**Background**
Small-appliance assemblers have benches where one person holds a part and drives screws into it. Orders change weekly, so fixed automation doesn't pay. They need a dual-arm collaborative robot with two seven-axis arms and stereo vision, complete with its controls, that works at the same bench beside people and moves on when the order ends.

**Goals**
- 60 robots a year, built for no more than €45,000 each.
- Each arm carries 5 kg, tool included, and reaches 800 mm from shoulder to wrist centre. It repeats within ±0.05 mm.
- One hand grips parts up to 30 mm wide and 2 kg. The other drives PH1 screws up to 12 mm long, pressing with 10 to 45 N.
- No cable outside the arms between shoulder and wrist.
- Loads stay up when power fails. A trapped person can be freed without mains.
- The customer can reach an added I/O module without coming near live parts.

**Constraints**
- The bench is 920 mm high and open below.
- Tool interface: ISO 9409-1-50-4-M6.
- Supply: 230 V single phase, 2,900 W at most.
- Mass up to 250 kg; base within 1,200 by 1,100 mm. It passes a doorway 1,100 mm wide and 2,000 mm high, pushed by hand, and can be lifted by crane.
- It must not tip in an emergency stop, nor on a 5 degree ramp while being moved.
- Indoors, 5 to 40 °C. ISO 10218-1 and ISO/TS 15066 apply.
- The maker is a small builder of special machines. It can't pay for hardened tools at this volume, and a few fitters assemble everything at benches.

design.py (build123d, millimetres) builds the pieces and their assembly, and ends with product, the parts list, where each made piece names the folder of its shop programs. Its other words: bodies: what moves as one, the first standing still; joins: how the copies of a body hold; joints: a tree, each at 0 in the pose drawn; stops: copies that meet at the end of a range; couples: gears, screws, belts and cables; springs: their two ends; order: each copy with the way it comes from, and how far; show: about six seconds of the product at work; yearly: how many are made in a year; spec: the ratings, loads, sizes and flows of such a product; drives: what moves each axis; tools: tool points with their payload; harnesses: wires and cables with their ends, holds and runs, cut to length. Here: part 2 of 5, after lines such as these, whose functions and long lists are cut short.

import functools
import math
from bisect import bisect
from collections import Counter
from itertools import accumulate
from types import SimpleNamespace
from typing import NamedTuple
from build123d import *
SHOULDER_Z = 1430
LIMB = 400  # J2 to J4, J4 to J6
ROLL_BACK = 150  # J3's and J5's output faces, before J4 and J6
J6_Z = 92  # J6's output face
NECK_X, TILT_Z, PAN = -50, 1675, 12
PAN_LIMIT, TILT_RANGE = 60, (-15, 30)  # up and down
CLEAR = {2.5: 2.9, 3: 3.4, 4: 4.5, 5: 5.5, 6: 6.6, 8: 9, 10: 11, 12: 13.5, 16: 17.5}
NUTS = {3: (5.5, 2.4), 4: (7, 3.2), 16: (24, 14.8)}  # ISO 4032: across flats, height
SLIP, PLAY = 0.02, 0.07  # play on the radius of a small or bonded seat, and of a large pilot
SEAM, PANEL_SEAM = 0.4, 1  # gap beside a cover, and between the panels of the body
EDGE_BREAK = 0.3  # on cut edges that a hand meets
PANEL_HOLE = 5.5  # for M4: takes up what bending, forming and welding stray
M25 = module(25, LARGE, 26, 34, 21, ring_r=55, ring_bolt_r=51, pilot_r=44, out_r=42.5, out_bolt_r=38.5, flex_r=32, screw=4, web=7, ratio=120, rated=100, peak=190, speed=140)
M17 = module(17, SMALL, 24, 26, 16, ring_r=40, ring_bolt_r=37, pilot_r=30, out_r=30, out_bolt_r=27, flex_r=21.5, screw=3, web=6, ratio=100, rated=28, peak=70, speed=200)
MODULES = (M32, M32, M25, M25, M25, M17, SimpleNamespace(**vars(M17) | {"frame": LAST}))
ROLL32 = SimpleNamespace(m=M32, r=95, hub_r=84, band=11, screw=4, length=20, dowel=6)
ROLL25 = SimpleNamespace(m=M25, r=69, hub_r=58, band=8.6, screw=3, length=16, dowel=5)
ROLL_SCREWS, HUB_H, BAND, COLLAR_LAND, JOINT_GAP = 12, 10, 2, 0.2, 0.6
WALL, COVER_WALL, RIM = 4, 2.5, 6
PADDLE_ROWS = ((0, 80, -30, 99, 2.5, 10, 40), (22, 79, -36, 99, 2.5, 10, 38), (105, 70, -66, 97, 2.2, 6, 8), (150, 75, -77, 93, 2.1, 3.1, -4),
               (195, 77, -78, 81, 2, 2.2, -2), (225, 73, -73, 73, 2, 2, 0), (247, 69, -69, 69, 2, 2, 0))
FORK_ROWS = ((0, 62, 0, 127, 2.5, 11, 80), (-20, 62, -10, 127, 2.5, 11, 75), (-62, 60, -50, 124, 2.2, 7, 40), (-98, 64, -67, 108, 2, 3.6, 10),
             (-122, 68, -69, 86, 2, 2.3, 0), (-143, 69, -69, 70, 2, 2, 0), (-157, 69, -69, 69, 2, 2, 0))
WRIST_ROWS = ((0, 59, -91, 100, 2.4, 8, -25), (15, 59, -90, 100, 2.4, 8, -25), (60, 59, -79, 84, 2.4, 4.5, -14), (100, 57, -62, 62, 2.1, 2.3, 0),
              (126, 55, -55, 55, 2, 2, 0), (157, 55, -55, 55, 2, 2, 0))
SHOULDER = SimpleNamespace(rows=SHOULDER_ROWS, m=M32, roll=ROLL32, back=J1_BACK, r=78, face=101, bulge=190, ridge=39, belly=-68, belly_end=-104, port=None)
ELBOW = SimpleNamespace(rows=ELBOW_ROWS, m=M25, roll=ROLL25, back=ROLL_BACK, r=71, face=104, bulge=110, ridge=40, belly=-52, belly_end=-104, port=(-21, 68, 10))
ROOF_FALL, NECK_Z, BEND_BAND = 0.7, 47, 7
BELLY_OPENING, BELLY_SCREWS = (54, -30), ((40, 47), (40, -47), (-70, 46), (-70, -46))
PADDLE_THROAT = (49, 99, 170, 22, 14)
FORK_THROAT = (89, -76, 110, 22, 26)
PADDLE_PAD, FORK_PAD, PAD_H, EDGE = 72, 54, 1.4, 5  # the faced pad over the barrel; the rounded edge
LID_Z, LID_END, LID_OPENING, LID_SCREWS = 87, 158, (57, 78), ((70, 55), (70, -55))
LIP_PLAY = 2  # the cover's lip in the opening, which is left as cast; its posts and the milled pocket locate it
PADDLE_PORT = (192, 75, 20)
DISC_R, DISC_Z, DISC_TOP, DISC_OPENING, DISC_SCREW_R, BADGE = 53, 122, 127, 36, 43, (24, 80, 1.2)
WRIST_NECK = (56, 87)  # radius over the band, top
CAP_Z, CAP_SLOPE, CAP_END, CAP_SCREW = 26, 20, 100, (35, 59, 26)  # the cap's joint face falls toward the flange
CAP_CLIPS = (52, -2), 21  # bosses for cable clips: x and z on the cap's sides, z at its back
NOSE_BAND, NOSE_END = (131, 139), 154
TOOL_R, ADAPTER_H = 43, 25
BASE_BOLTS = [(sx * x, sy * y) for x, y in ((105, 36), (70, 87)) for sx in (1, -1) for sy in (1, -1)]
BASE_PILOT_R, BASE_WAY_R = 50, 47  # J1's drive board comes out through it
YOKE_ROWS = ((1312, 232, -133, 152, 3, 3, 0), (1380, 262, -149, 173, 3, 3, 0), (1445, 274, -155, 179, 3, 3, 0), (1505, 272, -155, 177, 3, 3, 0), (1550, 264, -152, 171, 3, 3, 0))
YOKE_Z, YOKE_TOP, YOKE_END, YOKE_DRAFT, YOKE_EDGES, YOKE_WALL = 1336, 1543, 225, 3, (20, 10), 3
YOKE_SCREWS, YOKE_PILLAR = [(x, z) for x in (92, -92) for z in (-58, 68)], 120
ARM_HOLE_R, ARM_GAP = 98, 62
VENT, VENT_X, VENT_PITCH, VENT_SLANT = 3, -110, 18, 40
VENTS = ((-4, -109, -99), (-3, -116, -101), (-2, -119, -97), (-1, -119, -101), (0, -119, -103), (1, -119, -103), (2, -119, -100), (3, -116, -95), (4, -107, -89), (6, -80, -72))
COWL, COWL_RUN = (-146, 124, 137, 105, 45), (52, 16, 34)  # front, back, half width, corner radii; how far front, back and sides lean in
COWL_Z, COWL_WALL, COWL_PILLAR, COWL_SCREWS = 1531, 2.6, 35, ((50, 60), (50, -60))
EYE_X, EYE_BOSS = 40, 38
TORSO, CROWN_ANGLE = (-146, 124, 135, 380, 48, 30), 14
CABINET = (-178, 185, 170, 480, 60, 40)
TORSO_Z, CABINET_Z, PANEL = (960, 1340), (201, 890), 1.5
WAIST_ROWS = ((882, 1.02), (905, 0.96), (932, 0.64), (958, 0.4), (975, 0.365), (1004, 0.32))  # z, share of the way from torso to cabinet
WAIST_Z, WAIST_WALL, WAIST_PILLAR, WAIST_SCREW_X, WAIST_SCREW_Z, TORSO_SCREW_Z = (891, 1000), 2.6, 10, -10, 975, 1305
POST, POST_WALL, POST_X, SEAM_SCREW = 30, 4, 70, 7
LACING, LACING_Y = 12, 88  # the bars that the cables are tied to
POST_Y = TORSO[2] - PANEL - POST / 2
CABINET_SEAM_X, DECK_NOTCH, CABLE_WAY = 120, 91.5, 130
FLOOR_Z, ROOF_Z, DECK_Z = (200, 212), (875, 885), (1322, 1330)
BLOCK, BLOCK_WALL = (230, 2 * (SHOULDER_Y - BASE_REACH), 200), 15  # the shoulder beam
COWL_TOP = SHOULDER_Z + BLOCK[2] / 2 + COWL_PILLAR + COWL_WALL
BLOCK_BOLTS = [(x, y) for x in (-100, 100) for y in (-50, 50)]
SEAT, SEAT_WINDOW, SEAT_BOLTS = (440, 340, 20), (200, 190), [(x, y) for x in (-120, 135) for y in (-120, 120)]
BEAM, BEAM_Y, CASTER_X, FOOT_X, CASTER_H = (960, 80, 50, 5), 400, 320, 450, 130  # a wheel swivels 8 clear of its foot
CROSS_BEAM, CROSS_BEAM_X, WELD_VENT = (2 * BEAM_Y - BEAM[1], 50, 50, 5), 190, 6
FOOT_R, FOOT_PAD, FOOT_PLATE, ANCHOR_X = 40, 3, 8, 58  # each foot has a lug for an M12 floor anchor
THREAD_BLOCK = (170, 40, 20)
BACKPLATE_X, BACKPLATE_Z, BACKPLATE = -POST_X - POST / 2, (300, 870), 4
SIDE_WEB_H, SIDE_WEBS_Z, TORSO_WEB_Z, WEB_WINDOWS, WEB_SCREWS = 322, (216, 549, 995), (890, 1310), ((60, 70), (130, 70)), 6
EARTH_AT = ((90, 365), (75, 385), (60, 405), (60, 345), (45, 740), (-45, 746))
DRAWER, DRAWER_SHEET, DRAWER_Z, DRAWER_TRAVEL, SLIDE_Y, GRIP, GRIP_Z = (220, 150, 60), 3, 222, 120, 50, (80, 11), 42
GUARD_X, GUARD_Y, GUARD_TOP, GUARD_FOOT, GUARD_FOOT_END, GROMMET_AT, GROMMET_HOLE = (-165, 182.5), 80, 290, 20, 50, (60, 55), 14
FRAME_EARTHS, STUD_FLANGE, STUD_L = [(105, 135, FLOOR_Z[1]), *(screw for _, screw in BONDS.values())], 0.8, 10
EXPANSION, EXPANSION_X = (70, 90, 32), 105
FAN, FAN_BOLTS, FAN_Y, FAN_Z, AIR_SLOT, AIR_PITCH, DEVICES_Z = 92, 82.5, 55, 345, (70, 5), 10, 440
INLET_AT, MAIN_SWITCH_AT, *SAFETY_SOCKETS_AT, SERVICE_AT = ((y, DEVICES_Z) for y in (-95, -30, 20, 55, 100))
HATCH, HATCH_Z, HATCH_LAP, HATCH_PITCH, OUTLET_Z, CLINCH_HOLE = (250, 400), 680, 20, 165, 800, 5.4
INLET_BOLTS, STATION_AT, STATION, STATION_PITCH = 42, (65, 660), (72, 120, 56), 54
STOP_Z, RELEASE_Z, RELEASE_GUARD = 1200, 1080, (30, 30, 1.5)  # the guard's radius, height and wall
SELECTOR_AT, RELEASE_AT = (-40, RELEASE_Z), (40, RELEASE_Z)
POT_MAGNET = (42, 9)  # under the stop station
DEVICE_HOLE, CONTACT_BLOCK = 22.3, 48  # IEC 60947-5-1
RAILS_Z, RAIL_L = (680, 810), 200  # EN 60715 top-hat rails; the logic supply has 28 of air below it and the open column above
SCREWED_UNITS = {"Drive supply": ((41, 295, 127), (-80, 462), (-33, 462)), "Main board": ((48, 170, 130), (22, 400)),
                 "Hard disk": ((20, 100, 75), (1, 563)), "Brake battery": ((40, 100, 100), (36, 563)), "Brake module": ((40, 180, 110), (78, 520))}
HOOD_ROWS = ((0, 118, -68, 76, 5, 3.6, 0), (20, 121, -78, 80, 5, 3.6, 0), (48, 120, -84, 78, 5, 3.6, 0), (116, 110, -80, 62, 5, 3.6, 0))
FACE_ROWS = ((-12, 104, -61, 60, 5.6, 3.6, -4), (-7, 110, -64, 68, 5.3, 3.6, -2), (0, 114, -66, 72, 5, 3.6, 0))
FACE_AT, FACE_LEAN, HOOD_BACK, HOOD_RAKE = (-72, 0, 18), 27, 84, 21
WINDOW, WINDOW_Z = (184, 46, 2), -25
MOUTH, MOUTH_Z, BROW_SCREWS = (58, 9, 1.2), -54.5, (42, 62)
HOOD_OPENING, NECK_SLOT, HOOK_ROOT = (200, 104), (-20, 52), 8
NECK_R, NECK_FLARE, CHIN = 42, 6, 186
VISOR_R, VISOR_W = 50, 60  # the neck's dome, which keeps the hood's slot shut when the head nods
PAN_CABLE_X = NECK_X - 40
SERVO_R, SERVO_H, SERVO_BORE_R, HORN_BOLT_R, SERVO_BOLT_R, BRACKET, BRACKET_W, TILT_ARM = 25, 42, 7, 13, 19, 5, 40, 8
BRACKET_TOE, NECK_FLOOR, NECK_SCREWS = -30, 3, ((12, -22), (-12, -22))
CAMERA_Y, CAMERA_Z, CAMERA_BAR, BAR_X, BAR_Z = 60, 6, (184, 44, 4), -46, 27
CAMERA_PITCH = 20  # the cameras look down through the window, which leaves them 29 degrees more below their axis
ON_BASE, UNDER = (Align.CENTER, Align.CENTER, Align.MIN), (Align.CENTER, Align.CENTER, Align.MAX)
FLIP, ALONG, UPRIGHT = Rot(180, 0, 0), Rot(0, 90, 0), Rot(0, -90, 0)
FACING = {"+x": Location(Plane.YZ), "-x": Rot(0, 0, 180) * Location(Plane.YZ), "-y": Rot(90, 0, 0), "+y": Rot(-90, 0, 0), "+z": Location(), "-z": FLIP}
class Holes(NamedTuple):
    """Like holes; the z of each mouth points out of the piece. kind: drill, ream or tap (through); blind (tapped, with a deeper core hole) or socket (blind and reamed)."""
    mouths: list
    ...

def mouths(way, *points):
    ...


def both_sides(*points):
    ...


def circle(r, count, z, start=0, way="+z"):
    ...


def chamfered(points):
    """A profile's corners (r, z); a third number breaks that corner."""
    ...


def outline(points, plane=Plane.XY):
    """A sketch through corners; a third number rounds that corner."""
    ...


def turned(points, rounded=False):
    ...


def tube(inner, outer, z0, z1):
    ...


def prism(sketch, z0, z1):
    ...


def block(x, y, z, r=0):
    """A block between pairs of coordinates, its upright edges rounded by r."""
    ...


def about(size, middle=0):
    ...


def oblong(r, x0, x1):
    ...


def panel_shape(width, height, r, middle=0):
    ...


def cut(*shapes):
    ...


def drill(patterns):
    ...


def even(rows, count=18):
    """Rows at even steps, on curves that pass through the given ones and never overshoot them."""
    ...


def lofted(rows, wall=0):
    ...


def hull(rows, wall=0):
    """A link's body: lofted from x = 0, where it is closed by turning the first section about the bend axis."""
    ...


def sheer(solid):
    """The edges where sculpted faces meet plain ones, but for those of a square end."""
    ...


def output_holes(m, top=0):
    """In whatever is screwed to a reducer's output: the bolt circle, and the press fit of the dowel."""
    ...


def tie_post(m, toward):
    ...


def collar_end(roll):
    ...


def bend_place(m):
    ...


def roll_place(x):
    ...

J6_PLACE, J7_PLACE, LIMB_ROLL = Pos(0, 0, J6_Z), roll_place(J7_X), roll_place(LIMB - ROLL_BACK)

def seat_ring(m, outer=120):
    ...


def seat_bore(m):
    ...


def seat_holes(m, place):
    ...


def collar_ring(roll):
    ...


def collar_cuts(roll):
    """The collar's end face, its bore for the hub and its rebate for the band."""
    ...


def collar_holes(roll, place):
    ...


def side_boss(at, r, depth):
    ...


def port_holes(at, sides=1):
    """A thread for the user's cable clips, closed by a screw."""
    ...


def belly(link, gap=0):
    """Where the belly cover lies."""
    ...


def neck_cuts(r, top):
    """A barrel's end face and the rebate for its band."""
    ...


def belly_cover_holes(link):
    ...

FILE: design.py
def make_belly_cover(link):
    with BuildPart() as room:
        add(hull(link.rows, COVER_WALL) & Pos(0, 0, 1) * belly(link, SEAM + COVER_WALL))
        with Locations(*BELLY_SCREWS):
            Cylinder(5.5, 300, mode=Mode.SUBTRACT)
    with BuildPart() as part:
        add(hull(link.rows) & belly(link, SEAM))
        cut(room.part)
        drill([belly_cover_holes(link)])
    return part.part


# ---- upper arm, forearm and wrist fork: a paddle that flows into a tube
@functools.cache
def paddle_body(rows, throat, wall=0):
    under, back, bulge, radius, lean = throat
    with BuildPart() as part:
        add(hull(rows, wall))
        cut(Pos(back + math.copysign(bulge, back), 0) * Rot(0, 0, 90) * turned(
            [(bulge - wall, under + 1.5 * wall, radius + wall), (bulge - wall - lean, -130), (420, -130), (420, under + 1.5 * wall)], rounded=True))
        if not wall:
            fillet(sheer(part.part), EDGE)
    return part.part


def output_boss(m):
    return turned([(0, -15), (m.out_r + 12, -15), (m.out_r + 5, m.web + 1.5), (0, m.web + 1.5)])


def output_cuts(m, pad_z):
    """The recess that takes a reducer's output, the cable way, and the spot face under the screws."""
    way, pilot, spot = m.frame.tube_r + 4, m.out_r + PLAY, m.out_r + 1
    return turned([(0, pad_z), (pilot + 0.5, pad_z), (pilot, pad_z + 0.5), (pilot, 0), (way, 0), (way, m.web), (spot, m.web), (spot, m.web + 3), (0, m.web + 3)])


def lid_outline(gap=0):
    return oblong(90 - gap, 0, LID_END - 90)


def lid(gap=0):
    """Where the paddle's cover lies."""
    return prism(lid_outline(gap), LID_Z, 120)


def lid_opening(less=0, z=(LID_Z - WALL - 1, LID_Z + 1)):
    return prism(oblong(LID_OPENING[0] - less, 0, LID_OPENING[1]), *z)


def limb_room(m):
    with BuildPart() as part:
        add(paddle_body(PADDLE_ROWS, PADDLE_THROAT, WALL))
        cut(Pos(0, 0, -WALL) * lid(-WALL), bend_place(m) * output_boss(m), LIMB_ROLL * seat_ring(M25), side_boss(PADDLE_PORT, 7, 11))
        cut(*[Pos(x, y) * Rot(0, 0, math.copysign(90, y)) * prism(oblong(6, 0, 20), 40, LID_Z - 12) for x, y in LID_SCREWS])
    return part.part


def limb_holes(m):
    holes = {name: h.at(bend_place(m)) for name, h in {**output_holes(m), "post": tie_post(m, 12)}.items()}
    return {**holes, "seat": seat_holes(M25, LIMB_ROLL), "port": port_holes(PADDLE_PORT),
            "lid": Holes(mouths("-z", *[(x, y, NECK_Z) for x, y in LID_SCREWS]), CLEAR[3], LID_Z - 13 - NECK_Z, counterbore=(6.5, LID_Z - 17 - NECK_Z)),
            "sockets": Holes(mouths("+z", *[(x, y, LID_Z) for x, y in LID_SCREWS]), CLEAR[3], 14, counterbore=(9, 13))}


LIMB_END = LIMB - ROLL_BACK + collar_end(ROLL25) - JOINT_GAP


def make_limb(m):
    """Upper arm or forearm, by the module whose output it lies on."""
    pad_z = PADDLE_THROAT[0] - PAD_H
    with BuildPart() as part:
        add(paddle_body(PADDLE_ROWS, PADDLE_THROAT))
        add(tube(0, PADDLE_PAD, pad_z, pad_z + 3))
        cut(lid(), limb_room(m), lid_opening(), block((LIMB_END, 300), about(200), about(200)))
        cut(bend_place(m) * output_cuts(m, pad_z - bend_place(m).position.Z), LIMB_ROLL * seat_bore(M25))
        drill(limb_holes(m))
    return part.part


def make_limb_cover():
    with BuildPart() as lip:
        add(lid_opening(LIP_PLAY, (LID_Z - 3, 110)))
        cut(lid_opening(LIP_PLAY + 2, (LID_Z - 3, 110)))
        with Locations(*[(x, y, LID_Z - 13) for x, y in LID_SCREWS]):
            Cylinder(4.1, 30, align=ON_BASE)
        cut(block(about(400), about(200), (LID_Z + 1, 120)) - hull(PADDLE_ROWS, COVER_WALL / 2))
    with BuildPart() as part:
        add(hull(PADDLE_ROWS) & lid(SEAM))
        cut(hull(PADDLE_ROWS, COVER_WALL) & lid_opening(LIP_PLAY + 1, (LID_Z - 1, 110)))
        add(lip.part)
        drill([Holes(mouths("-z", *[(x, y, LID_Z - 13) for x, y in LID_SCREWS]), 2.3, 11)])
    return part.part


def fork_room():
    with BuildPart() as part:
        add(paddle_body(FORK_ROWS, FORK_THROAT, WALL))
        cut(tube(0, DISC_R + 9, DISC_Z - 5, 140), J6_PLACE * output_boss(M17), roll_place(-ROLL_BACK) * collar_ring(ROLL25))
    return part.part


def disc_screws(z):
    return circle(DISC_SCREW_R, 3, z, 60)


def fork_holes():
    holes = {name: h.at(J6_PLACE) for name, h in {**output_holes(M17), "post": tie_post(M17, 198)}.items()}
    return {**holes, **collar_holes(ROLL25, roll_place(-ROLL_BACK)), "cover": Holes(disc_screws(DISC_Z), 3, 5, "tap")}


def make_wrist_fork():
    pad_z = FORK_THROAT[0] - PAD_H
    with BuildPart() as part:
        add(paddle_body(FORK_ROWS, FORK_THROAT))
        add(tube(0, FORK_PAD, pad_z, pad_z + 3))
        cut(tube(0, DISC_R + SEAM, DISC_Z, 140), fork_room(), tube(0, DISC_OPENING, DISC_Z - 6, DISC_Z))
        cut(J6_PLACE * output_cuts(M17, pad_z - J6_Z), roll_place(-ROLL_BACK) * collar_cuts(ROLL25))
        drill(fork_holes())
    return part.part


def make_fork_cover():
    width, length, height = BADGE
    with BuildPart() as part:
        add(turned([(0, DISC_TOP - COVER_WALL), (DISC_OPENING, DISC_TOP - COVER_WALL), (DISC_OPENING, DISC_Z), (DISC_R, DISC_Z), (DISC_R, DISC_TOP - 0.8), (DISC_R - 6, DISC_TOP), (0, DISC_TOP)]))
        with BuildSketch(Plane.XY.offset(DISC_TOP)):
            SlotOverall(length, width, rotation=90)
        extrude(amount=height, taper=30)
        drill([Holes(disc_screws(DISC_TOP), CLEAR[3], DISC_TOP - DISC_Z, counterbore=(6.5, 2))])
    return part.part


# ---- wrist: one casting for J6 and J7, and a cap below
CAP_PLACE = Pos(0, 0, CAP_Z) * Rot(0, CAP_SLOPE, 0)
CAP_LUG_Y, CAP_LUG, CLIP_BOSS = CAP_SCREW[1] - 8, 9, (4.8, 15)


def cap_space(gap=0):
    return CAP_PLACE * block((-120, CAP_END - gap), about(200), (-150, 0))


def wrist_body(wall=0):
    with BuildPart() as part:
        add(hull(WRIST_ROWS, wall))
        cut(block(about(400), about(200), (WRIST_NECK[1] - BEND_BAND + 2 - 2 * wall, 120)))
        add(tube(0, WRIST_NECK[0] - 1.5 * wall, 66, WRIST_NECK[1] + 2))
    return part.part


def wrist_room(stock=0):
    with BuildPart() as part:
        add(wrist_body(WALL))
        cut(J6_PLACE * seat_ring(M17, 57), J7_PLACE * seat_ring(M17), J7_PLACE * tube(M17.ring_r + 2, 120, M17.seat, 10))
        cut(*[side_boss((CAP_SCREW[0], side * CAP_SCREW[1], CAP_SCREW[2]), 7, 8 + stock) for side in (1, -1)])
    return part.part


def wrist_holes():
    x, y, z = CAP_SCREW
    return {"J6": seat_holes(M17, J6_PLACE), "J7": seat_holes(M17, J7_PLACE), "cap": Holes(both_sides((x, y + 1, z)), CLEAR[3], 9, counterbore=(6.5, 4.5))}


def nose_cuts():
    """The rebate that takes J7's band and the nose ring."""
    r = WRIST_ROWS[-1][1] - BAND
    return ALONG * turned([(0, NOSE_END - 2), (r, NOSE_END - 2), (r, NOSE_BAND[0]), (70, NOSE_BAND[0]), (70, 170), (0, 170)])


def make_wrist_housing():
    with BuildPart() as part:
        add(wrist_body())
        cut(wrist_room(), cap_space(), J6_PLACE * seat_bore(M17), J7_PLACE * seat_bore(M17), neck_cuts(*WRIST_NECK), nose_cuts())
        drill(wrist_holes())
    return part.part


def cap_clips():
    """For the user's cable clips, each closed by a screw."""
    ((x, z), back), r = CAP_CLIPS, CAP_SCREW[1]
    return Holes(both_sides((x, r, z)) + mouths("-x", (-r, 0, back)), 2.3, CLIP_BOSS[1], counterbore=(6.5, 2.5))


def make_wrist_cap():
    x, _, z = CAP_SCREW
    with BuildPart() as part:
        add(hull(WRIST_ROWS) & cap_space(SEAM))
        cut(hull(WRIST_ROWS, COVER_WALL))
        for side in (1, -1):  # lugs that reach up into the housing
            add(block(about(12, x), (side * (CAP_LUG_Y - CAP_LUG), side * CAP_LUG_Y), (z - 30, z + 5)))
            add(block(about(12, x), (side * CAP_LUG_Y, side * (CAP_LUG_Y + 6.5)), (z - 30, z - 17)))
        with Locations(*cap_clips().mouths):
            add(tube(0, CLIP_BOSS[0], -CLIP_BOSS[1], -1.5))
        drill([Holes(both_sides((x, CAP_LUG_Y, z)), 2.3, CAP_LUG), cap_clips()])
    return part.part


def nose_ring_profile():
    r = WRIST_ROWS[-1][1]
    return [(TOOL_R - 2, NOSE_END), (r, NOSE_END, 1.8), (r, NOSE_BAND[1]), (r - BAND + PLAY, NOSE_BAND[1], 0.4), (r - BAND + PLAY, NOSE_END - 2), (TOOL_R - 2, NOSE_END - 2)]


def make_nose_ring():
    with BuildPart() as part:
        revolve(outline(chamfered(nose_ring_profile()), Plane.XZ), Axis.Z)
    return part.part


BANDS = {"J1": (ROLL32.r, ROLL32.band + COLLAR_LAND), "J2": (SHOULDER.r, BEND_BAND), "J3 J5": (ROLL25.r, ROLL25.band + COLLAR_LAND),
         "J4": (ELBOW.r, BEND_BAND), "J6": (WRIST_NECK[0], BEND_BAND), "J7": (WRIST_ROWS[-1][1], NOSE_BAND[1] - NOSE_BAND[0])}


def make_band(joint):
    r, width = BANDS[joint]
    with BuildPart() as part:
        with BuildSketch():
            Circle(r)
            Circle(r - BAND, mode=Mode.SUBTRACT)
        extrude(amount=width)
    return part.part


def make_guiding_switch():
    """A toggle lever in a rubber boot."""
    return turned([(0, -9), (6, -9), (6, 0), (9.5, 0), (9.5, 7), (12, 7), (12, 18), (7, 26), (8, 32), (5.5, 38), (6.5, 44), (4.5, 50), (4.5, 62, 1.5), (0, 62)])


# ================================================================ platform and frame
def box_section(width, height, wall, r):
    with BuildSketch() as sketch:
        RectangleRounded(width, height, r)
        Rectangle(width - 2 * wall, height - 2 * wall, mode=Mode.SUBTRACT)
    return sketch.sketch


def plate(sketch, z, holes):
    with BuildPart() as part:
        extrude(Pos(0, 0, z[0]) * sketch, z[1] - z[0], dir=(0, 0, 1))
        drill(holes)
    return part.part


def beam_holes():
    under = -BEAM[2] / 2
    return [Holes(mouths("-z", (x, 0, under), (-x, 0, under)), CLEAR[d], BEAM[3]) for x, d in ((CASTER_X, 12), (FOOT_X, 16))]


def thread_block_outline():
    return Pos(BEAM[0] / 2 - 13 - THREAD_BLOCK[0] / 2, 0) * panel_shape(*THREAD_BLOCK[:2], 5)


def thread_block_holes():
    return [Holes([Pos(x, 0, THREAD_BLOCK[2])], d, THREAD_BLOCK[2], "tap") for x, d in ((CASTER_X, 12), (FOOT_X, 16))]


def make_thread_block():
    """Welded into the end of a beam, for its caster and foot."""
    return plate(thread_block_outline(), (0, THREAD_BLOCK[2]), thread_block_holes())


def make_beam():
    with BuildPart() as part:
        extrude(Plane.YZ * box_section(*BEAM[1:], BEAM[3]), BEAM[0] / 2, both=True)
        drill(beam_holes())
    return part.part


def cross_beam_holes():
    return [Holes(mouths("-z", (0, 0, -CROSS_BEAM[2] / 2)), WELD_VENT, CROSS_BEAM[3])]


def make_cross_beam():
    with BuildPart() as part:
        extrude(Plane.YZ * box_section(*CROSS_BEAM[1:], CROSS_BEAM[3]), CROSS_BEAM[0] / 2, both=True)
        drill(cross_beam_holes())
    return part.part


def seat_plate_outline():
    with BuildSketch() as sketch:
        RectangleRounded(*SEAT[:2], 30)
        RectangleRounded(*SEAT_WINDOW, 20, mode=Mode.SUBTRACT)
    return sketch.sketch


def seat_plate_holes():
    return {"cabinet": Holes(mouths("+z", *[(x, y, FLOOR_Z[0]) for x, y in SEAT_BOLTS]), 10, SEAT[2], "tap")}


def make_seat_plate():
    return plate(seat_plate_outline(), (FLOOR_Z[0] - SEAT[2], FLOOR_Z[0]), seat_plate_holes())


def skin_corners(sizes, inside=0):
    """The rounded corners of a panel outline, from its back on the left round the front."""
    front, (back, half, crown, before, behind) = sizes[0] + inside, (v - inside for v in sizes[1:])
    a = math.radians(CROWN_ANGLE)
    apex = front - crown * (1 / math.cos(a) - 1)
    cheek = apex + half * math.tan(a)
    return [(back, -half, behind), (cheek, -half, before), (apex, 0, crown), (cheek, half, before), (back, half, behind)]


def cabinet_screws(front, z, inside=0):
    return both_sides(*[(x, CABINET[2] - inside, sum(z) / 2) for x in ((-POST_X, CABINET_SEAM_X - 10) if front else (CABINET_SEAM_X + 10,))])


def panel_threads(z):
    return Holes(cabinet_screws(True, z, PANEL) + cabinet_screws(False, z, PANEL), 4, 8, "blind")


def slide_screws(z):
    return mouths("+z", *[(x, y, z) for x in (-15, 155) for y in (SLIDE_Y + 20, 20 - SLIDE_Y)])


def earth_threads(z):
    return Holes([Pos(*at) for at in FRAME_EARTHS if at[2] == z[1]], 4, z[1] - z[0], "tap")


def floor_outline():
    return outline(skin_corners(CABINET, PANEL))


def floor_holes():
    top, thick = FLOOR_Z[1], FLOOR_Z[1] - FLOOR_Z[0]
    return {"seat": Holes(mouths("+z", *[(x, y, top) for x, y in SEAT_BOLTS]), CLEAR[10], thick), "slides": Holes(slide_screws(top), 4, thick, "tap"),
            "guard": Holes(guard_screws(top), 4, thick, "tap"), "panels": panel_threads(FLOOR_Z), "earth": earth_threads(FLOOR_Z)}


def make_floor_plate():
    return plate(floor_outline(), FLOOR_Z, floor_holes())


def roof_outline():
    with BuildSketch() as sketch:
        add(floor_outline())
        Rectangle(2 * POST_X + POST, 2 * POST_Y + POST, mode=Mode.SUBTRACT)  # the posts spring into its corners, 100 N for each mm
    return sketch.sketch


def make_roof_plate():
    return plate(roof_outline(), ROOF_Z, [panel_threads(ROOF_Z), earth_threads(ROOF_Z)])


def deck_outline():
    quarter = [(BLOCK[0] / 2, 100, 10), (POST_X + 20, POST_Y + 8, 10), (POST_X + 20, POST_Y + 22, 10), (ARM_GAP - 6, YOKE_END - 8, 12)]
    half = quarter + [(-x, y, r) for x, y, r in reversed(quarter)]
    with BuildSketch() as sketch:
        add(outline(half + [(-x, -y, r) for x, y, r in half]))
        Circle(CABLE_WAY / 2, mode=Mode.SUBTRACT)
    return sketch.sketch


def deck_holes():
    return {"block": Holes(mouths("-z", *[(x, y, DECK_Z[0]) for x, y in BLOCK_BOLTS]), CLEAR[10], DECK_Z[1] - DECK_Z[0])}


def make_deck_plate():
    return plate(deck_outline(), DECK_Z, deck_holes())


def web_screws_z(z):
    return [z[0] + 20 + k * ((z[1] - z[0] - 40) // (WEB_SCREWS - 1)) for k in range(WEB_SCREWS)]


def web_holes(z, thickness):
    """In a plate on the front posts."""
    return Holes(mouths("-z", *[(y, up, -thickness) for y in (POST_Y, -POST_Y) for up in web_screws_z(z)]), CLEAR[6], thickness)


def side_web_outline():
    return panel_shape(2 * POST_X - POST, SIDE_WEB_H, 2, SIDE_WEB_H / 2)


def make_side_web():
    return plate(side_web_outline(), (0, PANEL), [])


def torso_web_outline(front):
    with BuildSketch() as sketch:
        with Locations((0, sum(TORSO_WEB_Z) / 2)):
            RectangleRounded(2 * POST_Y + 20 * front, TORSO_WEB_Z[1] - TORSO_WEB_Z[0], 5)
        if not front:
            for z, window in zip((STOP_Z, RELEASE_Z), WEB_WINDOWS):
                with Locations((0, z)):
                    RectangleRounded(*window, 15, mode=Mode.SUBTRACT)
    return sketch.sketch


def make_front_web():
    return plate(torso_web_outline(True), (-PANEL, 0), [web_holes(TORSO_WEB_Z, PANEL)])


def make_back_web():
    return plate(torso_web_outline(False), (0, PANEL), [])


def post_holes(front):
    """The back ones are tapped through both side walls, so that left and right posts are alike."""
    if front:
        return [Holes(mouths("-x", *[(-POST / 2, 0, z) for z in web_screws_z(BACKPLATE_Z) + web_screws_z(TORSO_WEB_Z)]), 5, POST_WALL, "tap")]
    return [Holes(both_sides(*[(x, POST / 2, z) for x, z in ((-SEAM_SCREW, TORSO_SCREW_Z), (SEAM_SCREW, TORSO_SCREW_Z), (SEAM_SCREW, WAIST_SCREW_Z))]), 4, POST_WALL, "tap")]


def make_post(front):
    return plate(box_section(POST, POST, POST_WALL, POST_WALL), (FLOOR_Z[1], DECK_Z[0]), post_holes(front))


def make_lacing_bar():
    with BuildPart() as part:
        with BuildSketch(Plane.XY.offset(FLOOR_Z[1])):
            Circle(LACING / 2)
        extrude(amount=DECK_Z[0] - FLOOR_Z[1])
    return part.part


def side_rail_holes():
    return [Holes(both_sides((WAIST_SCREW_X, POST / 2, 0)), 4, POST_WALL, "tap")]


def make_side_rail():
    with BuildPart() as part:
        extrude(Plane.YZ * box_section(POST, POST, POST_WALL, POST_WALL), POST_X - POST / 2, both=True)
        drill(side_rail_holes())
    return part.part


def block_holes():
    side, top = BLOCK[1] / 2, BLOCK[2] / 2
    return {"arms": Holes(both_sides(*[(x, side, z) for x, z in BASE_BOLTS[:4]]), 8, BLOCK_WALL, "tap"),
            "corners": Holes(both_sides(*[(x, side, z) for x, z in BASE_BOLTS[4:]]), 8, BLOCK_WALL, "blind"),
            "pilots": Holes(both_sides((0, side, 0)), 2 * BASE_PILOT_R, BLOCK_WALL, "ream"),
            "deck": Holes(mouths("-z", *[(x, y, -top) for x, y in BLOCK_BOLTS]), 10, BLOCK_WALL, "tap"), "cables": Holes(mouths("-z", (0, 0, -top)), CABLE_WAY, BLOCK_WALL),
            "servo": Holes(circle(SERVO_BOLT_R, 4, top, 45), CLEAR[3], BLOCK_WALL).at(Pos(NECK_X, 0)), "neck": Holes(mouths("+z", (NECK_X, 0, top), (PAN_CABLE_X, 0, top)), 16, BLOCK_WALL),
            "eye": Holes(mouths("+z", (EYE_X, 0, top)), 12, BLOCK_WALL, "tap"), "cowl": Holes(mouths("+z", *[(x, y, top) for x, y in COWL_SCREWS]), 4, BLOCK_WALL, "tap")}


def make_shoulder_beam():
    with BuildPart() as part:
        extrude(Plane.YZ * box_section(*BLOCK[1:], BLOCK_WALL, 3), BLOCK[0] / 2, both=True)
        drill(block_holes())
    return part.part


def unit_ears(size):
    return mouths("+z", (0, size[1] / 2 + 6, 2), (0, -size[1] / 2 - 6, 2))


def rail_screws(z):
    return mouths("+z", *[(y, rail, z) for rail in RAILS_Z for y in about(RAIL_L - 20)])


BACKPLATE_PLACE = Pos(BACKPLATE_X, 0) * FACING["+x"]


def backplate_outline():
    return panel_shape(2 * POST_Y + POST, BACKPLATE_Z[1] - BACKPLATE_Z[0], 5, sum(BACKPLATE_Z) / 2)


def backplate_holes():
    ears = [Pos(*at, -2) * ear for size, *places in SCREWED_UNITS.values() for at in places for ear in unit_ears(size)]
    return {"posts": web_holes(BACKPLATE_Z, BACKPLATE),
            "units": Holes(ears + rail_screws(0), 4, BACKPLATE, "tap"), "earth": Holes(mouths("+z", *[(*at, 0) for at in EARTH_AT]), 4, BACKPLATE, "tap")}


def make_mounting_plate():
    return plate(backplate_outline(), (-BACKPLATE, 0), backplate_holes())


def drawer_holes():
    return {"slides": Holes(mouths("+z", *[(x, y, DRAWER_SHEET) for x in (-20, 40) for y in (SLIDE_Y, -SLIDE_Y)]), CLEAR[4], DRAWER_SHEET),
            "module": Holes(unit_ears(EXPANSION), CLEAR[4], DRAWER_SHEET).at(Pos(EXPANSION_X, 0, DRAWER_SHEET - 2) * Rot(0, 0, 90))}


def drawer_corners():
    """The tray's outside, seen from the side: a floor with both ends bent up."""
    back = CABINET[1]
    return [(back - DRAWER[0], 16), (back - DRAWER[0], 0, 2 * DRAWER_SHEET), (back, 0, 2 * DRAWER_SHEET), (back, DRAWER[2])]


def make_drawer():
    t, back, front = DRAWER_SHEET, CABINET[1], CABINET[1] - DRAWER[0]
    with BuildPart() as part:
        extrude(outline(drawer_corners() + [(back - t, DRAWER[2]), (back - t, t, t), (front + t, t, t), (front + t, 16)], Plane.XZ), DRAWER[1] / 2, both=True)
        with BuildSketch(Plane.YZ.offset(back)):
            with Locations((0, GRIP_Z)):
                SlotOverall(*GRIP)
        extrude(amount=-t, mode=Mode.SUBTRACT)
        drill(drawer_holes())
    return part.part


def guard_screws(z):
    return mouths("+z", *[(x, y, z) for x in (GUARD_X[0] + 25, GUARD_FOOT_END - 25) for y in about(2 * GUARD_Y + GUARD_FOOT + 2)])


def guard_holes():
    return [Holes(guard_screws(FLOOR_Z[1] + PANEL), PANEL_HOLE, PANEL), Holes([Pos(*GROMMET_AT, GUARD_TOP)], GROMMET_HOLE, PANEL)]


def guard_corners(under=0):
    """The hat section's upper face, or that which lies so far under it."""
    foot = FLOOR_Z[1] + PANEL - under
    half = [(GUARD_Y + GUARD_FOOT, foot), (GUARD_Y - under, foot, PANEL + under), (GUARD_Y - under, GUARD_TOP - under, 2 * PANEL - under)]
    return half + [(-y, *rest) for y, *rest in reversed(half)]


def make_drawer_guard():
    with BuildPart() as part:
        extrude(outline(guard_corners() + guard_corners(PANEL)[::-1], Plane.YZ.offset(GUARD_X[0])), GUARD_X[1] - GUARD_X[0], dir=BEHIND)
        cut(block((GUARD_FOOT_END, GUARD_X[1]), about(400), (FLOOR_Z[1], FLOOR_Z[1] + 3 * PANEL)))
        drill(guard_holes())
    return part.part


# ================================================================ panels and covers of the body
def torso_screws(front, outside=0):
    y, x = TORSO[2] + outside, POST_X + (-SEAM_SCREW if front else SEAM_SCREW)
    return {"top": both_sides((x, y, TORSO_SCREW_Z)), "waist": both_sides((WAIST_SCREW_X if front else x, y, WAIST_SCREW_Z))}


def torso_openings():
    """In the back, across and up"""
    with BuildSketch() as sketch:
        with Locations((0, STOP_Z), SELECTOR_AT, RELEASE_AT):
            Circle(DEVICE_HOLE / 2)
        with Locations((0, STOP_Z + 75)), GridLocations(70, 12, 2, 6):
            SlotOverall(60, 5)
    return sketch.sketch


def cabinet_openings():
    """In the back, across and up"""
    with BuildSketch() as sketch:
        with Locations((0, DRAWER_Z + DRAWER[2] / 2 - 2)):
            RectangleRounded(DRAWER[1] + 3, DRAWER[2] + 8, 1.5)
        with Locations(INLET_AT):
            RectangleRounded(32.5, 24.5, 1.5)  # IEC 60320 C20
            with GridLocations(INLET_BOLTS, 0, 2, 1):
                Circle(CLEAR[3] / 2)
        with Locations(MAIN_SWITCH_AT, SERVICE_AT):
            Circle(DEVICE_HOLE / 2)
        with Locations(*SAFETY_SOCKETS_AT):
            Circle(16.3 / 2)
        with Locations((FAN_Y, FAN_Z), (-FAN_Y, FAN_Z)), GridLocations(0, AIR_PITCH, 1, 7):
            SlotOverall(*AIR_SLOT)
        with Locations((FAN_Y, FAN_Z), (-FAN_Y, FAN_Z)), GridLocations(FAN_BOLTS, FAN_BOLTS, 2, 2):
            Circle(CLEAR[4] / 2)
        with Locations((0, HATCH_Z)):
            RectangleRounded(HATCH[0] - 2 * HATCH_LAP, HATCH[1] - 2 * HATCH_LAP, 10)
        with Locations(*hatch_screws(0)):
            Circle(CLINCH_HOLE / 2)
    return sketch.sketch


def hatch_screws(out):
    return mouths("+z", *[(y, HATCH_Z + k * HATCH_PITCH, out) for y in about(HATCH[0] - HATCH_LAP) for k in (-1, 0, 1)])


def hatch_holes():
    return Holes(hatch_screws(PANEL), PANEL_HOLE, PANEL)

def hatch_outline():
    with BuildSketch() as sketch:
        with Locations((0, HATCH_Z)):
            RectangleRounded(*HATCH, 12)
        with Locations((0, OUTLET_Z)), GridLocations(2 * FAN_Y, AIR_PITCH, 2, 10):
            SlotOverall(*AIR_SLOT, mode=Mode.SUBTRACT)
    return sketch.sketch


def make_service_hatch():
    return plate(hatch_outline(), (0, PANEL), [hatch_holes()])


def inlet_screws(x):
    return mouths("+x", *[(x, y, INLET_AT[1]) for y in about(INLET_BOLTS, INLET_AT[0])])


def half_space(front, seam_x):
    return block((-400, seam_x - PANEL_SEAM / 2) if front else (seam_x + PANEL_SEAM / 2, 400), about(800), (0, 1700))


def panel(sizes, z, seam_x, front, screws, openings):
    with BuildPart() as part:
        add(prism(outline(skin_corners(sizes)), *z))
        cut(prism(outline(skin_corners(sizes, PANEL)), *z))
        add(half_space(front, seam_x), mode=Mode.INTERSECT)
        drill([Holes(screws, PANEL_HOLE, PANEL)])
        if not front:
            extrude(Plane.YZ.offset(sizes[1]) * openings(), -PANEL, mode=Mode.SUBTRACT)
        chamfer(cut_edges(part.part), EDGE_BREAK)
    return part.part


def cut_edges(sheet):
    """Where a panel's two faces meet its outline and its openings; round holes stay sharp."""
    rims = Counter(e for f in sheet.faces() if f.area < PANEL * f.outer_wire().length for e in f.edges())
    return [e for e, count in rims.items() if count == 1 and not e.is_closed and e.length > 2 * PANEL]


def make_torso_panel(front):
    with BuildPart() as part:
        add(panel(TORSO, TORSO_Z, POST_X, front, sum(torso_screws(front).values(), []), torso_openings))
        cut(block(about(2 * DECK_NOTCH), about(400), (DECK_Z[0] - 1, TORSO_Z[1])))
    return part.part


def make_cabinet_panel(front):
    return panel(CABINET, CABINET_Z, CABINET_SEAM_X, front, cabinet_screws(front, FLOOR_Z) + cabinet_screws(front, ROOF_Z), cabinet_openings)


def waist_body(wall=0):
    """Flares from the torso's outline down to the cabinet's."""
    rows, sections = even(WAIST_ROWS, 12), []
    for k, (z, share) in enumerate(rows):
        a, b = rows[max(k - 1, 0)], rows[min(k + 1, len(rows) - 1)]
        rate = (b[1] - a[1]) / (b[0] - a[0])
        sizes = [t + share * (c - t) - math.copysign(wall, t) * math.hypot(1, rate * (c - t) * (i < 3)) for i, (t, c) in enumerate(zip(TORSO, CABINET))]
        sections.append(outline(skin_corners(sizes), Plane.XY.offset(z)))
    with BuildPart() as part:
        loft(sections)
        cut(block(about(600), about(600), (WAIST_Z[1] - wall, 1100)))
        fillet(part.faces().sort_by(Axis.Z)[-1].edges(), 6 - wall)
    return part.part


def make_waist(front):
    with BuildPart() as part:
        add(waist_body())
        cut(block(about(600), about(600), (0, WAIST_Z[0])), waist_body(WAIST_WALL), prism(outline(skin_corners(TORSO, -1)), *WAIST_Z))
        add(half_space(front, POST_X), mode=Mode.INTERSECT)
        drill([waist_holes(front)])
    return part.part


def waist_holes(front):
    return Holes(torso_screws(front, WAIST_PILLAR + 4)["waist"], PANEL_HOLE, 5, counterbore=(9, 1.5))


def yoke_body(front, wall=0):
    """Half of the yoke, with draft along X on its top and ends."""
    way, draft = -1 if front else 1, math.tan(math.radians(YOKE_DRAFT))
    top, end = YOKE_TOP - wall, YOKE_END - wall
    with BuildPart() as part:
        add(UPRIGHT * lofted(YOKE_ROWS, wall))
        add(block((-way * 5, way * 200), about(600), (1200, 1600)), mode=Mode.INTERSECT)
        extrude(outline([(way * x, z) for x, z in ((-20, top + 20 * draft), (200, top - 200 * draft), (200, 1600), (-20, 1600))], Plane.XZ), 300, both=True, mode=Mode.SUBTRACT)
        fillet([e for e in sheer(part.part) if e.center().Z > top - 20], YOKE_EDGES[0] - wall)
        for side in (1, -1):
            cut(prism(outline([(way * x, side * y) for x, y in ((-20, end + 20 * draft), (200, end - 200 * draft), (200, 300), (-20, 300))]), 1200, 1600))
        ends = [f for f in part.faces().filter_by(GeomType.PLANE) if abs(f.center().Y) > 200]
        fillet([e for f in ends for e in f.edges() if way * e.center().X > 0 and e.center().Z > YOKE_Z], YOKE_EDGES[1] - wall)
    return part.part


def cowl_outline(z, run=(0, 0, 0), grow=0):
    x0, x1, half = COWL[0] + run[0] - grow, COWL[1] - run[1] + grow, COWL[2] - run[2] + grow
    before, behind = (r + grow - run[2] / 2 for r in COWL[3:])
    return outline([(x0, -half, before), (x1, -half, behind), (x1, half, behind), (x0, half, before)], Plane.XY.offset(z))


def arm_hole():
    with BuildSketch() as sketch:
        Circle(ARM_HOLE_R)
        Rectangle(2 * ARM_GAP, 130, align=(Align.CENTER, Align.MAX))
    return sketch.sketch


def vent_ends():
    return [[(x, row * VENT_PITCH - (x - VENT_X) * math.tan(math.radians(VENT_SLANT))) for x in ends] for row, *ends in VENTS]


def yoke_screws(front, y):
    return both_sides(*[(x, y, SHOULDER_Z + z) for x, z in YOKE_SCREWS if (x < 0) == front])


def yoke_holes(front):
    return Holes(yoke_screws(front, YOKE_END - 4.5), PANEL_HOLE, 5)


def make_yoke(front):
    side_view = Plane((0, 0, SHOULDER_Z), (1, 0, 0), (0, -1, 0))
    with BuildPart() as part:
        add(yoke_body(front))
        add(Pos(0, 0, YOKE_Z) * half_space(front, 0), mode=Mode.INTERSECT)
        cut(yoke_body(front, YOKE_WALL), prism(cowl_outline(0, grow=1), COWL_Z - 8, 1600))
        extrude(side_view * arm_hole(), 300, both=True, mode=Mode.SUBTRACT)
        if front:
            with BuildSketch(side_view):
                for a, b in vent_ends():
                    SlotCenterPoint((Vector(a) + Vector(b)) / 2, b, VENT)
            extrude(amount=300, both=True, mode=Mode.SUBTRACT)
        drill([yoke_holes(front)])
    return part.part


def cowl_body(wall=0):
    rise = COWL_TOP - COWL_Z
    with BuildPart() as part:
        loft([cowl_outline(z, [run * (z - COWL_Z) / rise + wall * (math.hypot(1, run / rise) - 1) for run in COWL_RUN], -wall) for z in (COWL_Z - 6, COWL_TOP - wall)])
        fillet(part.faces().sort_by(Axis.Z)[-1].edges(), 25 - wall)
    return part.part


def cowl_holes():
    return [Holes(mouths("+z", *[(x, y, COWL_TOP) for x, y in COWL_SCREWS]), CLEAR[4], 4, counterbore=(9, 0.3)),
            Holes([Pos(NECK_X, 0, COWL_TOP)], 2 * SERVO_R + 4, 4), Holes([Pos(EYE_X, 0, COWL_TOP)], 32, 4)]


def make_cowl():
    with BuildPart() as part:
        add(cowl_body())
        cut(block(about(600), about(600), (0, COWL_Z)), cowl_body(COWL_WALL))
        drill(cowl_holes())
    return part.part


def eye_boss_profile():
    return [(CLEAR[12] / 2, EYE_BOSS, 0.5), (14.5, EYE_BOSS, 0.5), (14.5, 0, 0.5), (CLEAR[12] / 2, 0, 0.5)]


def make_eye_boss():
    with BuildPart() as part:
        revolve(outline(chamfered(eye_boss_profile()), Plane.XZ), Axis.Z)
    return part.part


# ---- bought parts of the body
def make_hoist_ring():
    with BuildPart() as part:
        add(turned([(0, -EYE_BOSS - 14), (6, -EYE_BOSS - 14), (6, 0), (17, 0), (17, 13, 2), (0, 13)]))
        with Locations((28, 0, 6)):
            Torus(22, 4.5)
    return part.part


def make_caster_stem():
    return turned([(r, CASTER_H + z, *edge) for r, z, *edge in ((0, -17), (12, -17), (12, -14.05), (8, -14.05), (8, -5), (32, -5), (32, 0, 3), (6, 0), (6, 20), (0, 20))])


def make_caster_fork():
    with BuildPart() as part:
        add(tube(8.05, 32, CASTER_H - 14, CASTER_H - 5.05))
        for y in (-17, 20):
            extrude(outline([(-24, CASTER_H - 14), (24, CASTER_H - 14), (44, 38, 8), (18, 38, 8)], Plane.XZ.offset(-y)), 3, dir=(0, -1, 0))
        add(CASTER_AXLE * tube(0, 6, -23, 23))
    return part.part


CASTER_AXLE = Pos(30, 0, 50) * FACING["-y"]


def make_caster_wheel():
    return turned([(6.05, -16.8), (50, -16.8, 5), (50, 16.8, 5), (6.05, 16.8)], rounded=True)


def make_levelling_foot():
    with BuildPart() as part:
        add(turned([(0, FOOT_PAD), (FOOT_R, FOOT_PAD), (FOOT_R, FOOT_PLATE), (14, 22), (14, 34), (8, 34), (8, 159, 1), (0, 159)]))
        add(prism(oblong(16, 0, ANCHOR_X), FOOT_PAD, FOOT_PLATE))
        drill([Holes([Pos(ANCHOR_X, 0, FOOT_PLATE)], CLEAR[12], FOOT_PLATE)])
    return part.part


def make_foot_pad():
    return tube(0, FOOT_R, 0, FOOT_PAD)


def make_nut(d):
    with BuildPart() as part:
        with BuildSketch():
            RegularPolygon(NUTS[d][0] / 2, 6, major_radius=False)
            Circle(d / 2, mode=Mode.SUBTRACT)
        extrude(amount=NUTS[d][1])
    return part.part


def make_beam_plug():
    _, width, height, wall = BEAM
    return block(about(width), about(height), (0, 4), wall) + block(about(width - 2 * wall), about(height - 2 * wall), (-12, 0), 2)


def make_screwed_unit(size):
    with BuildPart() as part:
        add(block(about(size[0]), about(size[1]), (0, size[2]), 2))
        add(block(about(min(size[0], 30)), about(size[1] + 24), (0, 2), 2))
        drill([Holes(unit_ears(size), CLEAR[4], 2)])
    return part.part


def make_rail_unit(size):
    with BuildPart() as part:
        add(block(about(size[0]), about(size[1]), (4.5, size[2]), 2))
        cut(block(about(99), about(35.1), (6.45, 7.5)), block(about(99), about(31), (0, 7.5)))
    return part.part


def make_top_hat_rail():
    half = [(13.5, 0), (13.5, 6.5), (17.5, 6.5), (17.5, 7.5), (12.5, 7.5), (12.5, 1)]
    with BuildPart() as part:
        extrude(outline(half + [(-y, z) for y, z in reversed(half)], Plane.YZ), RAIL_L / 2, both=True)
        drill([Holes(mouths("+z", *[(x, 0, 1) for x in about(RAIL_L - 20)]), CLEAR[4], 1)])
    return part.part


def make_slide_rail():
    start = CABINET[1] - DRAWER[0]
    with BuildPart() as part:
        add(block((start - 5, start + 95 + DRAWER_TRAVEL), about(28), (0, 8)))
        add(block((start - 5, start + 95 + DRAWER_TRAVEL), (0, 26), (0, 2)))
        cut(block((start, start + 90 + DRAWER_TRAVEL), about(22.1), (2, 6.1)), block((start, start + 90 + DRAWER_TRAVEL), about(14.1), (2, 8)))
        drill([Holes(slide_screws(2)[::2], CLEAR[4], 2).at(Pos(0, -SLIDE_Y))])
    return part.part


def runner_threads():
    return Holes(mouths("+z", (-20, 0, DRAWER_Z - FLOOR_Z[1]), (40, 0, DRAWER_Z - FLOOR_Z[1])), 4, 7, "tap")


def make_slide_runner():
    start = CABINET[1] - DRAWER[0]
    with BuildPart() as part:
        add(block((start, start + 90), about(22), (2, 6)))
        add(block((start, start + 90), about(14), (2, DRAWER_Z - FLOOR_Z[1])))
        drill([runner_threads()])
    return part.part


def fan_threads():
    return Holes(mouths("+z", *[(x, y, 0) for x in about(FAN_BOLTS) for y in about(FAN_BOLTS)]), 4, 10, "tap")


def make_fan():
    with BuildPart() as part:
        add(block(about(FAN), about(FAN), (-25, 0), 5))
        cut(tube(17, FAN / 2 - 2, -25, 0))
        with Locations((0, 0, -12)), PolarLocations(30.5, 7):
            Box(29, 22, 1.2, rotation=(35, 0, 0))
        drill([fan_threads()])
    return part.part


def make_mains_inlet():
    with BuildPart() as part:
        add(block(about(53), about(32), (0, 3), 5))
        add(block(about(32), about(24), (-30, 0), 2))
        cut(block(about(29), about(21), (-17, 3), 3))
        drill([Holes(mouths("+z", *[(x, 0, 3) for x in about(INLET_BOLTS)]), CLEAR[3], 3)])
    return part.part


def make_stop_button():
    return turned([(0, -14), (11, -14), (11, 0), (15, 0), (15, 12), (9, 12), (9, 20), (20, 20), (20, 32, 5), (0, 32)])


def make_reset_button():
    return turned([(0, -14), (11, -14), (11, 0), (14.5, 0), (14.5, 11, 1), (11, 11), (11, 10), (0, 10)])


def make_main_switch():
    return turned([(0, -14), (11, -14), (11, 0), (22, 0), (22, 8, 1), (0, 8)]) + block(about(10), about(40), (8, 26), 4)


def make_service_socket():
    return turned([(0, -30), (11, -30), (11, 0), (14.5, 0), (14.5, 4, 1), (0, 4)]) - block(about(12), about(11), (-11, 4))


def make_service_socket_nut():
    return tube(11, 15, -6, 0)


def make_contact_block():
    return block(about(30), about(42), (-CONTACT_BLOCK, 0), 2) - tube(0, 11, -15, 0)


def make_grommet():
    r = GROMMET_HOLE / 2
    return turned([(2.4, 3), (r + 2, 3, 1), (r + 2, 0), (r, 0), (r, -PANEL), (r + 0.8, -PANEL), (r - 1, -PANEL - 2), (2.4, -PANEL - 2)])


def make_release_switch():
    """It springs back to the middle."""
    return turned([(0, -14), (11, -14), (11, 0), (14.5, 0), (14.5, 11, 1), (0, 11)]) + block(about(7), about(26), (11, 24), 3)


def make_release_guard():
    """A cup that stands higher than the knob."""
    r, height, wall = RELEASE_GUARD
    return turned([(DEVICE_HOLE / 2, 0), (r, 0), (r, height), (r - wall, height), (r - wall, wall), (DEVICE_HOLE / 2, wall)])


def make_axis_selector():
    """It clicks from off to each of the seven axes."""
    with BuildPart() as part:
        add(turned([(0, -14), (11, -14), (11, 0), (24, 0), (24, 2, 0.5), (14.5, 2), (14.5, 11, 1), (0, 11)]))
        add(block(about(7), (-9, 13), (11, 24), 3))
        with Locations((0, 0, 2)), PolarLocations(19, len(MODULES) + 1):
            Box(6, 1, 0.8, mode=Mode.SUBTRACT)
    return part.part


def make_safety_socket():
    """M12, eight pins (IEC 61076-2-101)."""
    return turned([(0, -14), (8, -14), (8, 0), (10, 0), (10, 4, 0.5), (7.5, 4), (7.5, 12), (6, 12), (6, 3), (4, 3), (4, 12), (0, 12)])


def make_safety_socket_nut():
    return tube(8, 11, -3, 0)


def make_bridging_plug():
    return turned([(0, 0.5), (4.2, 0.5), (4.2, -8), (6, -8), (6, 0), (7.5, 0), (7.5, 12), (6.5, 13), (6.5, 28, 2), (0, 28)])


def station_threads():
    """For the reset button and the stop button."""
    return Holes([Pos(0, y, STATION[2]) for y in about(STATION_PITCH)], 22, 15)


def make_stop_station():
    with BuildPart() as part:
        add(block(about(STATION[0]), about(STATION[1]), (0, STATION[2]), 8))
        drill([station_threads(), Holes([FLIP], 6, 10)])
    return part.part


def make_pot_magnet():
    return turned([(0, -POT_MAGNET[1]), (POT_MAGNET[0] / 2, -POT_MAGNET[1]), (POT_MAGNET[0] / 2, 0, 1.5), (3, 0), (3, 8, 0.5), (0, 8)])


def make_clinch_nut():
    return turned([(2, -0.9), (CLINCH_HOLE / 2, -0.9), (CLINCH_HOLE / 2, 0), (3.95, 0), (3.95, 2), (2, 2)])


def make_weld_stud():
    return turned([(0, 0), (2.75, 0), (2.75, STUD_FLANGE), (2, STUD_FLANGE), (2, STUD_FLANGE + STUD_L, 0.4), (0, STUD_FLANGE + STUD_L)])


# ================================================================ head: the origin is on the tilt axis
FACE_PLACE = Pos(*FACE_AT) * Rot(0, FACE_LEAN, 0)
HOOD_BACK_PLACE = Pos(HOOD_BACK, 0, 0) * Rot(0, HOOD_RAKE, 0)
HORN_Z = SHOULDER_Z + BLOCK[2] / 2 + SERVO_H - TILT_Z
TILT_SERVO = Pos(0, SERVO_H / 2, 0) * FACING["-y"]
BAR_PLACE = Rot(0, -CAMERA_PITCH, 0) * Pos(BAR_X, 0, BAR_Z) * FACING["-x"]


def hood_body(wall=0):
    with BuildPart() as part:
        add(lofted(HOOD_ROWS, wall))
        cut(HOOD_BACK_PLACE * block((-wall, 200), about(400), about(400)))
        fillet(sheer(part.part), 11 - wall)
    return part.part


def hood_screws(z):
    return mouths("+z", *[(x, 0, z) for x in about(CAMERA_BAR[0] - 16)])


def brow_screws(x):
    return mouths("-x", *[(x, y, BROW_SCREWS[1]) for y in about(2 * BROW_SCREWS[0])])


def brow_holes():
    return Holes(brow_screws(FACE_ROWS[0][0]), CLEAR[3], -FACE_ROWS[0][0], counterbore=(7, 7))


def neck_body(gap=0):
    """Its foot flares out over the cowl."""
    r, foot = NECK_R + gap, HORN_Z - 3
    return turned([(0, foot), (r + NECK_FLARE, foot), (r + NECK_FLARE, foot + 1.2 + gap), (r, foot + 3 + gap, NECK_FLARE), (r, 60), (0, 60)], rounded=True)


def chin(gap=0):
    """The underside of the head, between the hood's cheeks."""
    return block((-1, 200), about(CHIN - 2 * gap), (-120, -HOOD_OPENING[1] / 2 + 12 - gap))


@functools.cache
def head_shell():
    with BuildPart() as room:
        add(hood_body(COVER_WALL))
        cut(block((-1, COVER_WALL), about(400), about(400)))
        cut(*[FACE_PLACE.inverse() * BAR_PLACE * block((side * 78, side * 130), about(16), (-10, 0)) for side in (1, -1)])
        cut(*[p * tube(0, 4, -10, 0) for p in brow_screws(0)])
    with BuildPart() as part:
        add(hood_body())
        cut(room.part, FACING["+x"] * block(about(HOOD_OPENING[0]), about(HOOD_OPENING[1]), (-1, COVER_WALL + 1), 25))
        cut(HOOD_BACK_PLACE * ALONG * prism(oblong(NECK_R + 2, *NECK_SLOT), -24, 1))
        cut(FACE_PLACE.inverse() * Rot(0, TILT_RANGE[1], 0) * (neck_body(2) & block(about(120), about(120), (-120, -60))))  # the chin clears the neck
    return part.part


def make_hood():
    """In the face's frame."""
    with BuildPart() as part:
        add(head_shell())
        cut(chin())
        drill([Holes(hood_screws(0), 2.3, 10).at(FACE_PLACE.inverse() * BAR_PLACE), Holes(brow_screws(0), 2.3, 10)])
    return part.part


def window_outline(grow=0):
    return panel_shape(WINDOW[0] + 2 * grow, WINDOW[1] + 2 * grow, 12 + grow, WINDOW_Z)


def make_face_plate():
    hook, brow = HOOD_OPENING[0] / 2 - 0.2, HOOD_OPENING[1] / 2
    with BuildPart() as part:
        add(lofted(FACE_ROWS))
        cut(FACING["+x"] * block(about(HOOD_OPENING[0] - 8), about(HOOD_OPENING[1]), (FACE_ROWS[0][0] + 4, 1), 35))
        cut(FACING["+x"] * prism(window_outline(SEAM), -20, FACE_ROWS[0][0] + WINDOW[2]), FACING["+x"] * prism(window_outline(-5), -20, 1))
        for side in (1, -1):  # snap hooks 0.8 behind the hood's flange; their ramps let go at about 100 N
            cut(block((-HOOK_ROOT, 1), (side * (hook - 8), side * (hook + 1.2)), about(20)))
            barb = ((-HOOK_ROOT, 0), (COVER_WALL - 0.1, 0), (COVER_WALL + 0.6, 1), (12, -0.6), (12, -1.6), (-HOOK_ROOT, -1.6))
            extrude(outline([(x, side * (hook + y)) for x, y in barb]), 8, both=True)
        add(block((0, 4), about(60), (brow - 2.2, brow - 0.2)))
        add(block((-4, 0), about(60), (brow - 2.2, brow + 1)))
        add(head_shell() & chin(SEAM))
        with BuildSketch(Plane((FACE_ROWS[0][0], 0, MOUTH_Z), (0, 1, 0), AHEAD)):
            SlotOverall(*MOUTH[:2])
        extrude(amount=MOUTH[2], taper=30)
        with BuildSketch(Plane((FACE_ROWS[0][0], 0, MOUTH_Z), (0, 1, 0), AHEAD)):
            SlotOverall(MOUTH[0] - 6, MOUTH[1] - 6)
        extrude(amount=2, both=True, mode=Mode.SUBTRACT)
        drill([brow_holes()])
    return part.part


def make_window():
    return plate(window_outline(), (0, WINDOW[2]), [])


def horn_bolts(z):
    return circle(HORN_BOLT_R, 4, z, 45)


def servo_bolts(z):
    return circle(SERVO_BOLT_R, 4, z, 45, "-z")


def neck_screws(above):
    return mouths("+z", *[(x, y, HORN_Z + BRACKET + above) for x, y in NECK_SCREWS])


def make_neck():
    with BuildPart() as visor:
        Sphere(VISOR_R, rotation=(0, 0, 180))
        Sphere(VISOR_R - COVER_WALL, rotation=(0, 0, 180), mode=Mode.SUBTRACT)
        add(block((2, VISOR_R), about(VISOR_W), (0, VISOR_R)), mode=Mode.INTERSECT)
        add(tube(0, NECK_R, 0, VISOR_R), mode=Mode.INTERSECT)
    with BuildPart() as opening:
        add(Rot(0, FACE_LEAN + HOOD_RAKE, 0) * block((-200, 8), about(200), about(300)))
        cut(block((2, VISOR_R), about(VISOR_W), (-VISOR_R, math.sqrt(VISOR_R ** 2 - NECK_R ** 2) - 1)))
        add(block(about(200), about(200), (VISOR_R / 2, 100)))
    with BuildPart() as part:
        add(neck_body())
        cut(tube(0, NECK_R - COVER_WALL, HORN_Z - 3, 60), opening.part)
        add(tube(0, NECK_R - 1, HORN_Z + BRACKET, HORN_Z + BRACKET + NECK_FLOOR))
        add(visor.part)
        cut(block(about(BRACKET_W + 2), (-HORN_BOLT_R - 1, SERVO_H / 2 + BRACKET + 1), (HORN_Z, 0), 1))
        drill([Holes(neck_screws(NECK_FLOOR), CLEAR[3], NECK_FLOOR), Holes([Pos(*NECK_SCREWS[0], VISOR_R)], 8, VISOR_R)])
    return part.part


def neck_bracket_corners():
    return [(BRACKET_TOE, HORN_Z), (SERVO_H / 2 + BRACKET, HORN_Z, 2 * BRACKET + 1.5), (SERVO_H / 2 + BRACKET, 20)]


def neck_bracket_holes():
    top = HORN_Z + BRACKET
    return {"horn": Holes(horn_bolts(top), CLEAR[3], BRACKET), "cables": Holes([Pos(0, 0, top)], 2 * SERVO_BORE_R, BRACKET),
            "servo": Holes(servo_bolts(-BRACKET)[:3], CLEAR[3], BRACKET).at(TILT_SERVO), "neck": Holes(neck_screws(0), 3, BRACKET, "tap")}


def make_neck_bracket():
    top = HORN_Z + BRACKET
    with BuildPart() as part:
        extrude(outline(neck_bracket_corners() + [(SERVO_H / 2, 20), (SERVO_H / 2, top, BRACKET + 1.5), (BRACKET_TOE, top)], Plane.YZ), BRACKET_W / 2, both=True)
        drill(neck_bracket_holes())
    return part.part


def tilt_arm_outline():
    with BuildSketch() as sketch:
        Circle(HORN_BOLT_R + 6)
        add(outline([(0, -14), (0, 14), (BAR_X + 14, BAR_Z + 11, 8), (BAR_X, BAR_Z + 11), (BAR_X, BAR_Z - 11), (BAR_X + 6, BAR_Z - 11, 8)]))
        fillet([v for v in sketch.vertices() if v.X < 0 and math.hypot(v.X, v.Y) < HORN_BOLT_R + 7], 8)
    return sketch.sketch


def tilt_arm_holes():
    return {"horn": Holes(horn_bolts(TILT_ARM)[:3], CLEAR[3], TILT_ARM).at(Rot(0, 0, -CAMERA_PITCH)),
            "bar": Holes(mouths("-x", *[(BAR_X, y, TILT_ARM / 2) for y in about(12, BAR_Z)]), 3, 8, "blind")}


def make_tilt_arm():
    return plate(tilt_arm_outline(), (0, TILT_ARM), tilt_arm_holes())


def camera_threads():
    return Holes(mouths("-z", (10, 0, 0), (-10, 0, 0)), 3, 5, "tap")
